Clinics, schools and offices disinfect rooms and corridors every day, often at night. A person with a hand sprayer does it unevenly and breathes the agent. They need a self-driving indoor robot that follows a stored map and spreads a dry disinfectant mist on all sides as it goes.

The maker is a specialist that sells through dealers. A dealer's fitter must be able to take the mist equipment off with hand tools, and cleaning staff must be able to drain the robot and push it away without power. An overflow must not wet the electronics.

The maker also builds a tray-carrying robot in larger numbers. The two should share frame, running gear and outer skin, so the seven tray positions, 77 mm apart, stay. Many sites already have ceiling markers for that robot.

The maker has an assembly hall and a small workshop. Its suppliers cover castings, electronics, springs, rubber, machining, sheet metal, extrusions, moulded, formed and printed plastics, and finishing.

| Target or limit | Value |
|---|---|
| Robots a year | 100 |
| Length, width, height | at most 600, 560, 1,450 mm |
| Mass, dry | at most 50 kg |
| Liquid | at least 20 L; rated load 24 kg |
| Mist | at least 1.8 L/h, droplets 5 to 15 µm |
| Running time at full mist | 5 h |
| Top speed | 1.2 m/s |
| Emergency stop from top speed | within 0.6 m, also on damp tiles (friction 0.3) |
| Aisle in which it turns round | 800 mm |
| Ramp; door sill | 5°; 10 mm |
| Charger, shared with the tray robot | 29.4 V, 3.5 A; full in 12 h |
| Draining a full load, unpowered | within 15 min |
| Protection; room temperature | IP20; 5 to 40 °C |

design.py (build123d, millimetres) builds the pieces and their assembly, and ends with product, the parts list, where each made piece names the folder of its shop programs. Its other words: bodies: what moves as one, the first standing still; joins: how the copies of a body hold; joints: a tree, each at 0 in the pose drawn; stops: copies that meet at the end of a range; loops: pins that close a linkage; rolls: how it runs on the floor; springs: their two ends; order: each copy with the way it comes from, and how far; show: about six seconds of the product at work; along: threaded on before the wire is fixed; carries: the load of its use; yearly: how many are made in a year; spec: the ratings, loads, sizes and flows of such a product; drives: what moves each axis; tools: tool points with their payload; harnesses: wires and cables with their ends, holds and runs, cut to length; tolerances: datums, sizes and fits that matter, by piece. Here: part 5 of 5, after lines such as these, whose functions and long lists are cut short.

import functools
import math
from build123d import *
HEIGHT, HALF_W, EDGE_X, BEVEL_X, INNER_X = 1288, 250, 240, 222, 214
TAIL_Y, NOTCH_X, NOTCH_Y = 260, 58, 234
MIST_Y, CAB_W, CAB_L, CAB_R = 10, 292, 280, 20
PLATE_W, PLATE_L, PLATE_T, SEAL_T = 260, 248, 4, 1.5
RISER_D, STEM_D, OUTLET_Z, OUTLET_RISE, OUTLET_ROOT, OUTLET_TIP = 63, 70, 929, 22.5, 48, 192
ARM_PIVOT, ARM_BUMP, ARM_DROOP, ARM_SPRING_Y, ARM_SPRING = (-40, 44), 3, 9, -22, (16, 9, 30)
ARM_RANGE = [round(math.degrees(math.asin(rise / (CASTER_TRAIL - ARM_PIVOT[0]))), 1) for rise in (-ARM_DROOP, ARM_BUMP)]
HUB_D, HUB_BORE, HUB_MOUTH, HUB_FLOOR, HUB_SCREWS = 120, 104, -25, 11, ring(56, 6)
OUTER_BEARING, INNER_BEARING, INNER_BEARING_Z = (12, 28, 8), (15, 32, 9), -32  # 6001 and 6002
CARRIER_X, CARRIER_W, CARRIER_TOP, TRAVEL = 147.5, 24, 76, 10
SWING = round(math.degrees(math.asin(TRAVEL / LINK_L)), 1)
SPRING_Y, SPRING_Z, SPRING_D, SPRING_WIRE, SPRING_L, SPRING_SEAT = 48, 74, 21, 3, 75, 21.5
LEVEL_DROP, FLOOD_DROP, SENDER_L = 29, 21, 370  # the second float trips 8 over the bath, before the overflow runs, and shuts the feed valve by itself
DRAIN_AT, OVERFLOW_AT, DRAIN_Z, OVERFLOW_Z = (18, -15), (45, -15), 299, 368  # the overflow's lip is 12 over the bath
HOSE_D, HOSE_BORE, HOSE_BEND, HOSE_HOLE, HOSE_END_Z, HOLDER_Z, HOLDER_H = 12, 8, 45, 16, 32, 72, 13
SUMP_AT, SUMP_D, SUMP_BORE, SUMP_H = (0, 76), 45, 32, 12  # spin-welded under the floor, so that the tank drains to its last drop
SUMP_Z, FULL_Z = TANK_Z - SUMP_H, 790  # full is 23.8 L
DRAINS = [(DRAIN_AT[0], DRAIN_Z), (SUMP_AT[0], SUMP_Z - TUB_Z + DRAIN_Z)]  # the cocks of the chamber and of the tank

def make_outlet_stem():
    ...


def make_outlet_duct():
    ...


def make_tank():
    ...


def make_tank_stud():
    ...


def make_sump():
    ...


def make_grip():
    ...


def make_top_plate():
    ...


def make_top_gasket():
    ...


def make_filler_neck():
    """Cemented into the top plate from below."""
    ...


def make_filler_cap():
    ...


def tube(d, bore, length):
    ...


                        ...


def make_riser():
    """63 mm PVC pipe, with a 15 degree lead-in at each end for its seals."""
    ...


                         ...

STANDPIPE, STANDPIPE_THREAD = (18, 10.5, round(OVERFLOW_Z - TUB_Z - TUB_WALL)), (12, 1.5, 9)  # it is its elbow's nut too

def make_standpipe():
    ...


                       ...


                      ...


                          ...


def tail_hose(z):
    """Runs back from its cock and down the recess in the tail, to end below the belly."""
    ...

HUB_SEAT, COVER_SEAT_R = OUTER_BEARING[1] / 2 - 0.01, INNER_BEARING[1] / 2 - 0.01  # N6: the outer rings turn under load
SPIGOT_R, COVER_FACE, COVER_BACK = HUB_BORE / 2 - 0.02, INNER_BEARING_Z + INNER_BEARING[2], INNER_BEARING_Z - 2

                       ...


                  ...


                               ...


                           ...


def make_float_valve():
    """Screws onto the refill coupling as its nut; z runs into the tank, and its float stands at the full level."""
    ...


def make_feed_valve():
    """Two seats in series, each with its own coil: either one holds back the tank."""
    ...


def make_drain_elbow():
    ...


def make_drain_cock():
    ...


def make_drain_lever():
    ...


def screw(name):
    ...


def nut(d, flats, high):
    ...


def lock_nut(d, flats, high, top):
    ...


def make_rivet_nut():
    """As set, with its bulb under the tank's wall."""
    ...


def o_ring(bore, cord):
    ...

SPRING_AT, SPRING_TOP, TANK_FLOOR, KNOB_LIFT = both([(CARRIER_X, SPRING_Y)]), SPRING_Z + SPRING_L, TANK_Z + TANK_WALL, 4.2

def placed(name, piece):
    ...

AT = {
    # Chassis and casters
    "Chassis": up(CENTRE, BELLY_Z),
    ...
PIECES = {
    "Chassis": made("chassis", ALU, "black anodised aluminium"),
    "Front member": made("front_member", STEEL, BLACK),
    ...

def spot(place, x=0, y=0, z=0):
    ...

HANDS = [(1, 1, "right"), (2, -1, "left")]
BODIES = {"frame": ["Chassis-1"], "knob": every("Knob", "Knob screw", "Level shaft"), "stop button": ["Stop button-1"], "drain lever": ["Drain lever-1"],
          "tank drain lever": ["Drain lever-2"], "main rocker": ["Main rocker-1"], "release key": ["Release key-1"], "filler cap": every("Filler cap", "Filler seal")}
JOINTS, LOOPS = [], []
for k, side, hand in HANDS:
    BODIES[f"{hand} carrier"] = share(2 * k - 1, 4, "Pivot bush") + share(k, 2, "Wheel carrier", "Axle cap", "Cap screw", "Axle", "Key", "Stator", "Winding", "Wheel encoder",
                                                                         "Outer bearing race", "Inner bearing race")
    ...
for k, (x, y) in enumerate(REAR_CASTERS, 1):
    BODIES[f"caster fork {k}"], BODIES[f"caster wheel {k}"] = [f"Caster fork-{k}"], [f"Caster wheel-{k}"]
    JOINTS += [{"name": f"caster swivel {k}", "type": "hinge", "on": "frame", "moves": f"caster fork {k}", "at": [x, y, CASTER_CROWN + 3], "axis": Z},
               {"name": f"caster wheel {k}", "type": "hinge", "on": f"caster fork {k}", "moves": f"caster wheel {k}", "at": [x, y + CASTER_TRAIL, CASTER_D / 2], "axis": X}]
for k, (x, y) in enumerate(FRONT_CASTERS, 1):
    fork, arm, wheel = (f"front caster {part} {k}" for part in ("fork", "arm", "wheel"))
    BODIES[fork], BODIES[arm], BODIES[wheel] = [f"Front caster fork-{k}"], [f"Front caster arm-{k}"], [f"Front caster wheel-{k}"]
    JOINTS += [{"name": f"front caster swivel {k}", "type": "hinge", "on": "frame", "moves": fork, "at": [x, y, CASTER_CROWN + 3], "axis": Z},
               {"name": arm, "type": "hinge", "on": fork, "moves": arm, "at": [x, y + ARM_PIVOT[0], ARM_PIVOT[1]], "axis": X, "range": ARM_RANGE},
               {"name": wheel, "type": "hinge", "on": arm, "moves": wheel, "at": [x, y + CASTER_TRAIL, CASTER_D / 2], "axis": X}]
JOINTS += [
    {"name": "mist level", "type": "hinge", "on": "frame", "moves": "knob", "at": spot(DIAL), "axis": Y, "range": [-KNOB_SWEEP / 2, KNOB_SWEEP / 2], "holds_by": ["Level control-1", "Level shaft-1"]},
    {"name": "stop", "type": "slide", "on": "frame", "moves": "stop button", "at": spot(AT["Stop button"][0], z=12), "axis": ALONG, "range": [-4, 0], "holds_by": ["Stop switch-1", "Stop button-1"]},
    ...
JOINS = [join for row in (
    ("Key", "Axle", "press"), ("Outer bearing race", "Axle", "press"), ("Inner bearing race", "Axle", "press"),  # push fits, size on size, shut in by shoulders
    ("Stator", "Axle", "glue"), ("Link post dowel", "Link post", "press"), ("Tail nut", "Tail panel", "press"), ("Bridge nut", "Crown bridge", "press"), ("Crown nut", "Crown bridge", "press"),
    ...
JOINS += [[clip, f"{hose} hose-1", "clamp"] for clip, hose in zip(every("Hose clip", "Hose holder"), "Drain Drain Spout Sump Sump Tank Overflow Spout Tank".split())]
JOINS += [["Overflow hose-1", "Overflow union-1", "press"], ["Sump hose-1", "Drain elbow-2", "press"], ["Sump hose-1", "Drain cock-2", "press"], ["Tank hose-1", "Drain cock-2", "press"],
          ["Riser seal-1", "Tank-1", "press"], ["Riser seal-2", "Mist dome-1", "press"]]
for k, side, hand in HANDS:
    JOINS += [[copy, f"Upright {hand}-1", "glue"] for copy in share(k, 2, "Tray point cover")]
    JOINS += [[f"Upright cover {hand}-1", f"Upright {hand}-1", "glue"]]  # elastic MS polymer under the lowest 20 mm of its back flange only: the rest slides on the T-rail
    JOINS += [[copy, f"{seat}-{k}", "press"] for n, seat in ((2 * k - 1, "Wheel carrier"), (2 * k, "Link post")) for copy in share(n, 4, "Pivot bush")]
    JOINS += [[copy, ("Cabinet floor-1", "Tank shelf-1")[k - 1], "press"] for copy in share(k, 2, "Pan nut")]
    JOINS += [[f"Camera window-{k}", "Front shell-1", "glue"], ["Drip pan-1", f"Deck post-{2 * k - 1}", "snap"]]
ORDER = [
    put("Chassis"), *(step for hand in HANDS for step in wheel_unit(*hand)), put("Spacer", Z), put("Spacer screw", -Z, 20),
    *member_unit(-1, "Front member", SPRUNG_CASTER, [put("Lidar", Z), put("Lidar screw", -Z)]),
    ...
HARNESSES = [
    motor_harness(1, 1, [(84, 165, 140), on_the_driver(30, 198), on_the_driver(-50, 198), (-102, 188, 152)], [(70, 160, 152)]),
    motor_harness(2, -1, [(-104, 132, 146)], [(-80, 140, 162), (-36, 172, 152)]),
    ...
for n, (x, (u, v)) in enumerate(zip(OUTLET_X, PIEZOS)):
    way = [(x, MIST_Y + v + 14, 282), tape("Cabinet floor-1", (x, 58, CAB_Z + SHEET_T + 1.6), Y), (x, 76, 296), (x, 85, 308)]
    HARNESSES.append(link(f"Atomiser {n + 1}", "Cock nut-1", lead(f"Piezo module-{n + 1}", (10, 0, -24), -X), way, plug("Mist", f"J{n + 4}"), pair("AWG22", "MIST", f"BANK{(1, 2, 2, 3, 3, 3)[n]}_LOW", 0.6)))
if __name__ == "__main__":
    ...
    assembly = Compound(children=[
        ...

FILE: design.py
        *placed("Float switch", float_on_stem(LEVEL_DROP, LEVEL_DROP + 15)),  # Float switch
        *placed("Flood switch", float_on_stem(FLOOD_DROP, FLOOD_DROP + 15)),  # Flood switch
        *placed("Level sender", float_on_stem(FULL_Z - TANK_FLOOR, SENDER_L)),  # Level sender
        *placed("Float seal", tube(18, 10, SEAL_T)),  # Float seal
        *placed("Float nut", nut(10, 14, 4)),  # Float nut
        *placed("Drain elbow", make_drain_elbow()),  # Drain elbow
        *placed("Overflow union", make_overflow_union()),  # Overflow union
        *placed("Elbow seal", tube(20, 12, SEAL_T)),  # Elbow seal
        *placed("Elbow nut", nut(12, 17, 4)),  # Elbow nut
        *placed("Standpipe", make_standpipe()),  # Standpipe
        *placed("Drain hose", make_drain_hose()),  # Drain hose
        *placed("Sump hose", make_sump_hose()),  # Sump hose
        *placed("Spout hose", tail_hose(DRAIN_Z)),  # Spout hose
        *placed("Tank hose", tail_hose(DRAINS[1][1])),  # Tank hose
        *placed("Overflow hose", make_overflow_hose()),  # Overflow hose
        *placed("Hose clip", tube(HOSE_D + 1.2, HOSE_D - 0.3, 6)),  # Hose clip
        *placed("Drain cock", make_drain_cock()),  # Drain cock
        *placed("Drain lever", make_drain_lever()),  # Drain lever
        *placed("Cock nut", nut(21, 26, 5)),  # Cock nut
        *placed("Tank", make_tank()),  # Tank
        *placed("Sump", make_sump()),  # Sump
        *placed("Tank stud", make_tank_stud()),  # Tank stud
        *placed("Tank washer", tube(37, 13, 3)),  # Tank washer
        *placed("Tank nut", nut(12, 17, 8)),  # Tank nut
        *placed("Feed valve", make_feed_valve()),  # Feed valve
        *placed("Valve seal", tube(26, 16, SEAL_T)),  # Valve seal
        *placed("Valve nut", nut(16, 22, 4)),  # Valve nut
        *placed("Inlet", make_inlet()),  # Inlet
        *placed("Inlet seal", tube(20, 12, SEAL_T)),  # Inlet seal
        *placed("Float valve", make_float_valve()),  # Float valve
        *placed("Grip", make_grip()),  # Grip
        *placed("Grip screw", screw("ISO7380 M4x14")),  # Grip screw
        *placed("Grip washer", tube(14, 3.8, SEAL_T)),  # Grip washer
        *placed("Grip nut", lock_nut(4, 7, 3.2, 5)),  # Grip nut
        *placed("Rivet nut", make_rivet_nut()),  # Rivet nut
        *placed("Riser seal", make_riser_seal()),  # Riser seal
        *placed("Riser", make_riser()),  # Riser
        *placed("Riser collar", make_riser_collar()),  # Riser collar
        *placed("Top gasket", make_top_gasket()),  # Top gasket
        *placed("Top plate", make_top_plate()),  # Top plate
        *placed("Plate screw", screw("ISO7380 M4x20")),  # Plate screw
        *placed("Filler neck", make_filler_neck()),  # Filler neck
        *placed("Filler cap", make_filler_cap()),  # Filler cap
        *placed("Filler seal", make_filler_seal()),  # Filler seal
        *placed("Outlet stem", make_outlet_stem()),  # Outlet stem
        *placed("Stem seal", o_ring(RISER_D, 2)),  # Stem seal
        *placed("Outlet duct", make_outlet_duct()),  # Outlet duct
    ])

product = {
    "name": "Dry-mist disinfection robot, a wheeled mobile service robot",
    "yearly": 100,  # an estimate; the five shell moulds pay only because the tray-carrying series shares them
    "pieces": PIECES,
    "bodies": BODIES,
    "joins": JOINS,
    "joints": JOINTS,
    "loops": LOOPS,
    "stops": [*({"joint": f"{hand} suspension", "at": at, "between": [f"Wheel carrier-{k}", f"{buffer}-{k}"]} for k, _, hand in HANDS for at, buffer in ((-SWING, "Droop pad"), (SWING, "Bump sleeve")))],
    "springs": [{"copy": f"Spring-{k}", "from": [f"{hand} carrier", [side * CARRIER_X, SPRING_Y, SPRING_Z]], "to": ["frame", [side * CARRIER_X, SPRING_Y, SPRING_TOP]]} for k, side, hand in HANDS]
    + [{"copy": f"Front caster spring-{k}", "from": [f"front caster arm {k}", spot(at)], "to": [f"front caster fork {k}", spot(at, z=ARM_SPRING[2])]} for k, at in enumerate(AT["Front caster spring"], 1)],
    "drives": [{"joint": f"{hand} wheel", "by": [f"Stator-{k}", f"Magnet ring-{k}"], "rated": 5, "peak": 9, "speed": 982, "brake": False} for k, _, hand in HANDS],  # 1.2 m/s
    "rolls": {"along": [0, -1, 0], "wheels": [[f"{hand} wheel", f"Tyre-{k}"] for k, _, hand in HANDS] + [[f"{name.lower()} {k}", f"{name}-{k}"] for name in ("Caster wheel", "Front caster wheel") for k in (1, 2)]},
    "tools": [{"on": "Tank-1", "at": [0, MIST_Y, TANK_FLOOR + 165], "payload_kg": 24}],  # the centre of the liquid
    "carries": [{"on": ["Tank-1"], "newtons": 235}],
    "tolerances": {"Hub": {"features": [{"at": [HUB_SEAT, 0, HUB_FLOOR + 4], "size": "JS6"}]}, "Hub cover": {"features": [{"at": [COVER_SEAT_R, 0, COVER_FACE - 4], "size": "JS6"}]},
                   "Axle": {"features": [{"at": [OUTER_BEARING[0] / 2, 0, HUB_FLOOR + 4], "size": "js6"}, {"at": [INNER_BEARING[0] / 2, 0, COVER_FACE - 4], "size": "js6"}]}},
    "harnesses": HARNESSES,
    "order": ORDER,
    "show": [{"move": {"mist level": 135}, "seconds": 0.8}, {"light": True, "seconds": 0.4}, {"move": {"roll": 700}, "seconds": 2},
             {"move": {"front caster arm 1": ARM_RANGE[1], "front caster arm 2": ARM_RANGE[1], "roll": 750}, "seconds": 0.2},
             {"move": {"front caster arm 1": 0, "front caster arm 2": 0, "right suspension": SWING, "left suspension": SWING, "roll": 900}, "seconds": 0.5},
             {"move": {"right suspension": 0, "left suspension": 0, "roll": 1000}, "seconds": 0.4},
             {"move": {f"{name} swivel {k}": 180 for name in ("caster", "front caster") for k in (1, 2)}, "seconds": 0.6}, {"move": {"roll": 300}, "seconds": 1.8}],
    "spec": {"size": [500, 516, HEIGHT], "grams": 42000, "volts": 25.9, "watts": 150, "run_hours": 5, "ip": 20, "flows": [
        {"of": "air", "bar": 0.001, "in": spot(AT["Mist fan"][0], 0, 20, -2), "out": spot(AT["Outlet duct"][0], z=OUTLET_TIP - OUTLET_ROOT - 3), "bore": 6},
        {"of": "water", "bar": 0.01, "in": spot(AT["Drain elbow"][0], z=6), "out": [DRAIN_AT[0], NOTCH_Y + HOLDER_H, HOSE_END_Z + 2], "open": {"drain": 90}, "shut": {"drain": 0}, "bore": 5},
        {"of": "water", "bar": 0.04, "in": spot(AT["Drain elbow"][1], z=6), "out": [SUMP_AT[0], NOTCH_Y + HOLDER_H, HOSE_END_Z + 2], "open": {"tank drain": 90}, "shut": {"tank drain": 0}, "bore": 5},
        {"of": "water", "bar": 0.01, "in": spot(AT["Standpipe"][0], z=STANDPIPE[2] - 2), "out": spot(AT["Overflow hose"][0], z=2), "bore": 5}]},
}
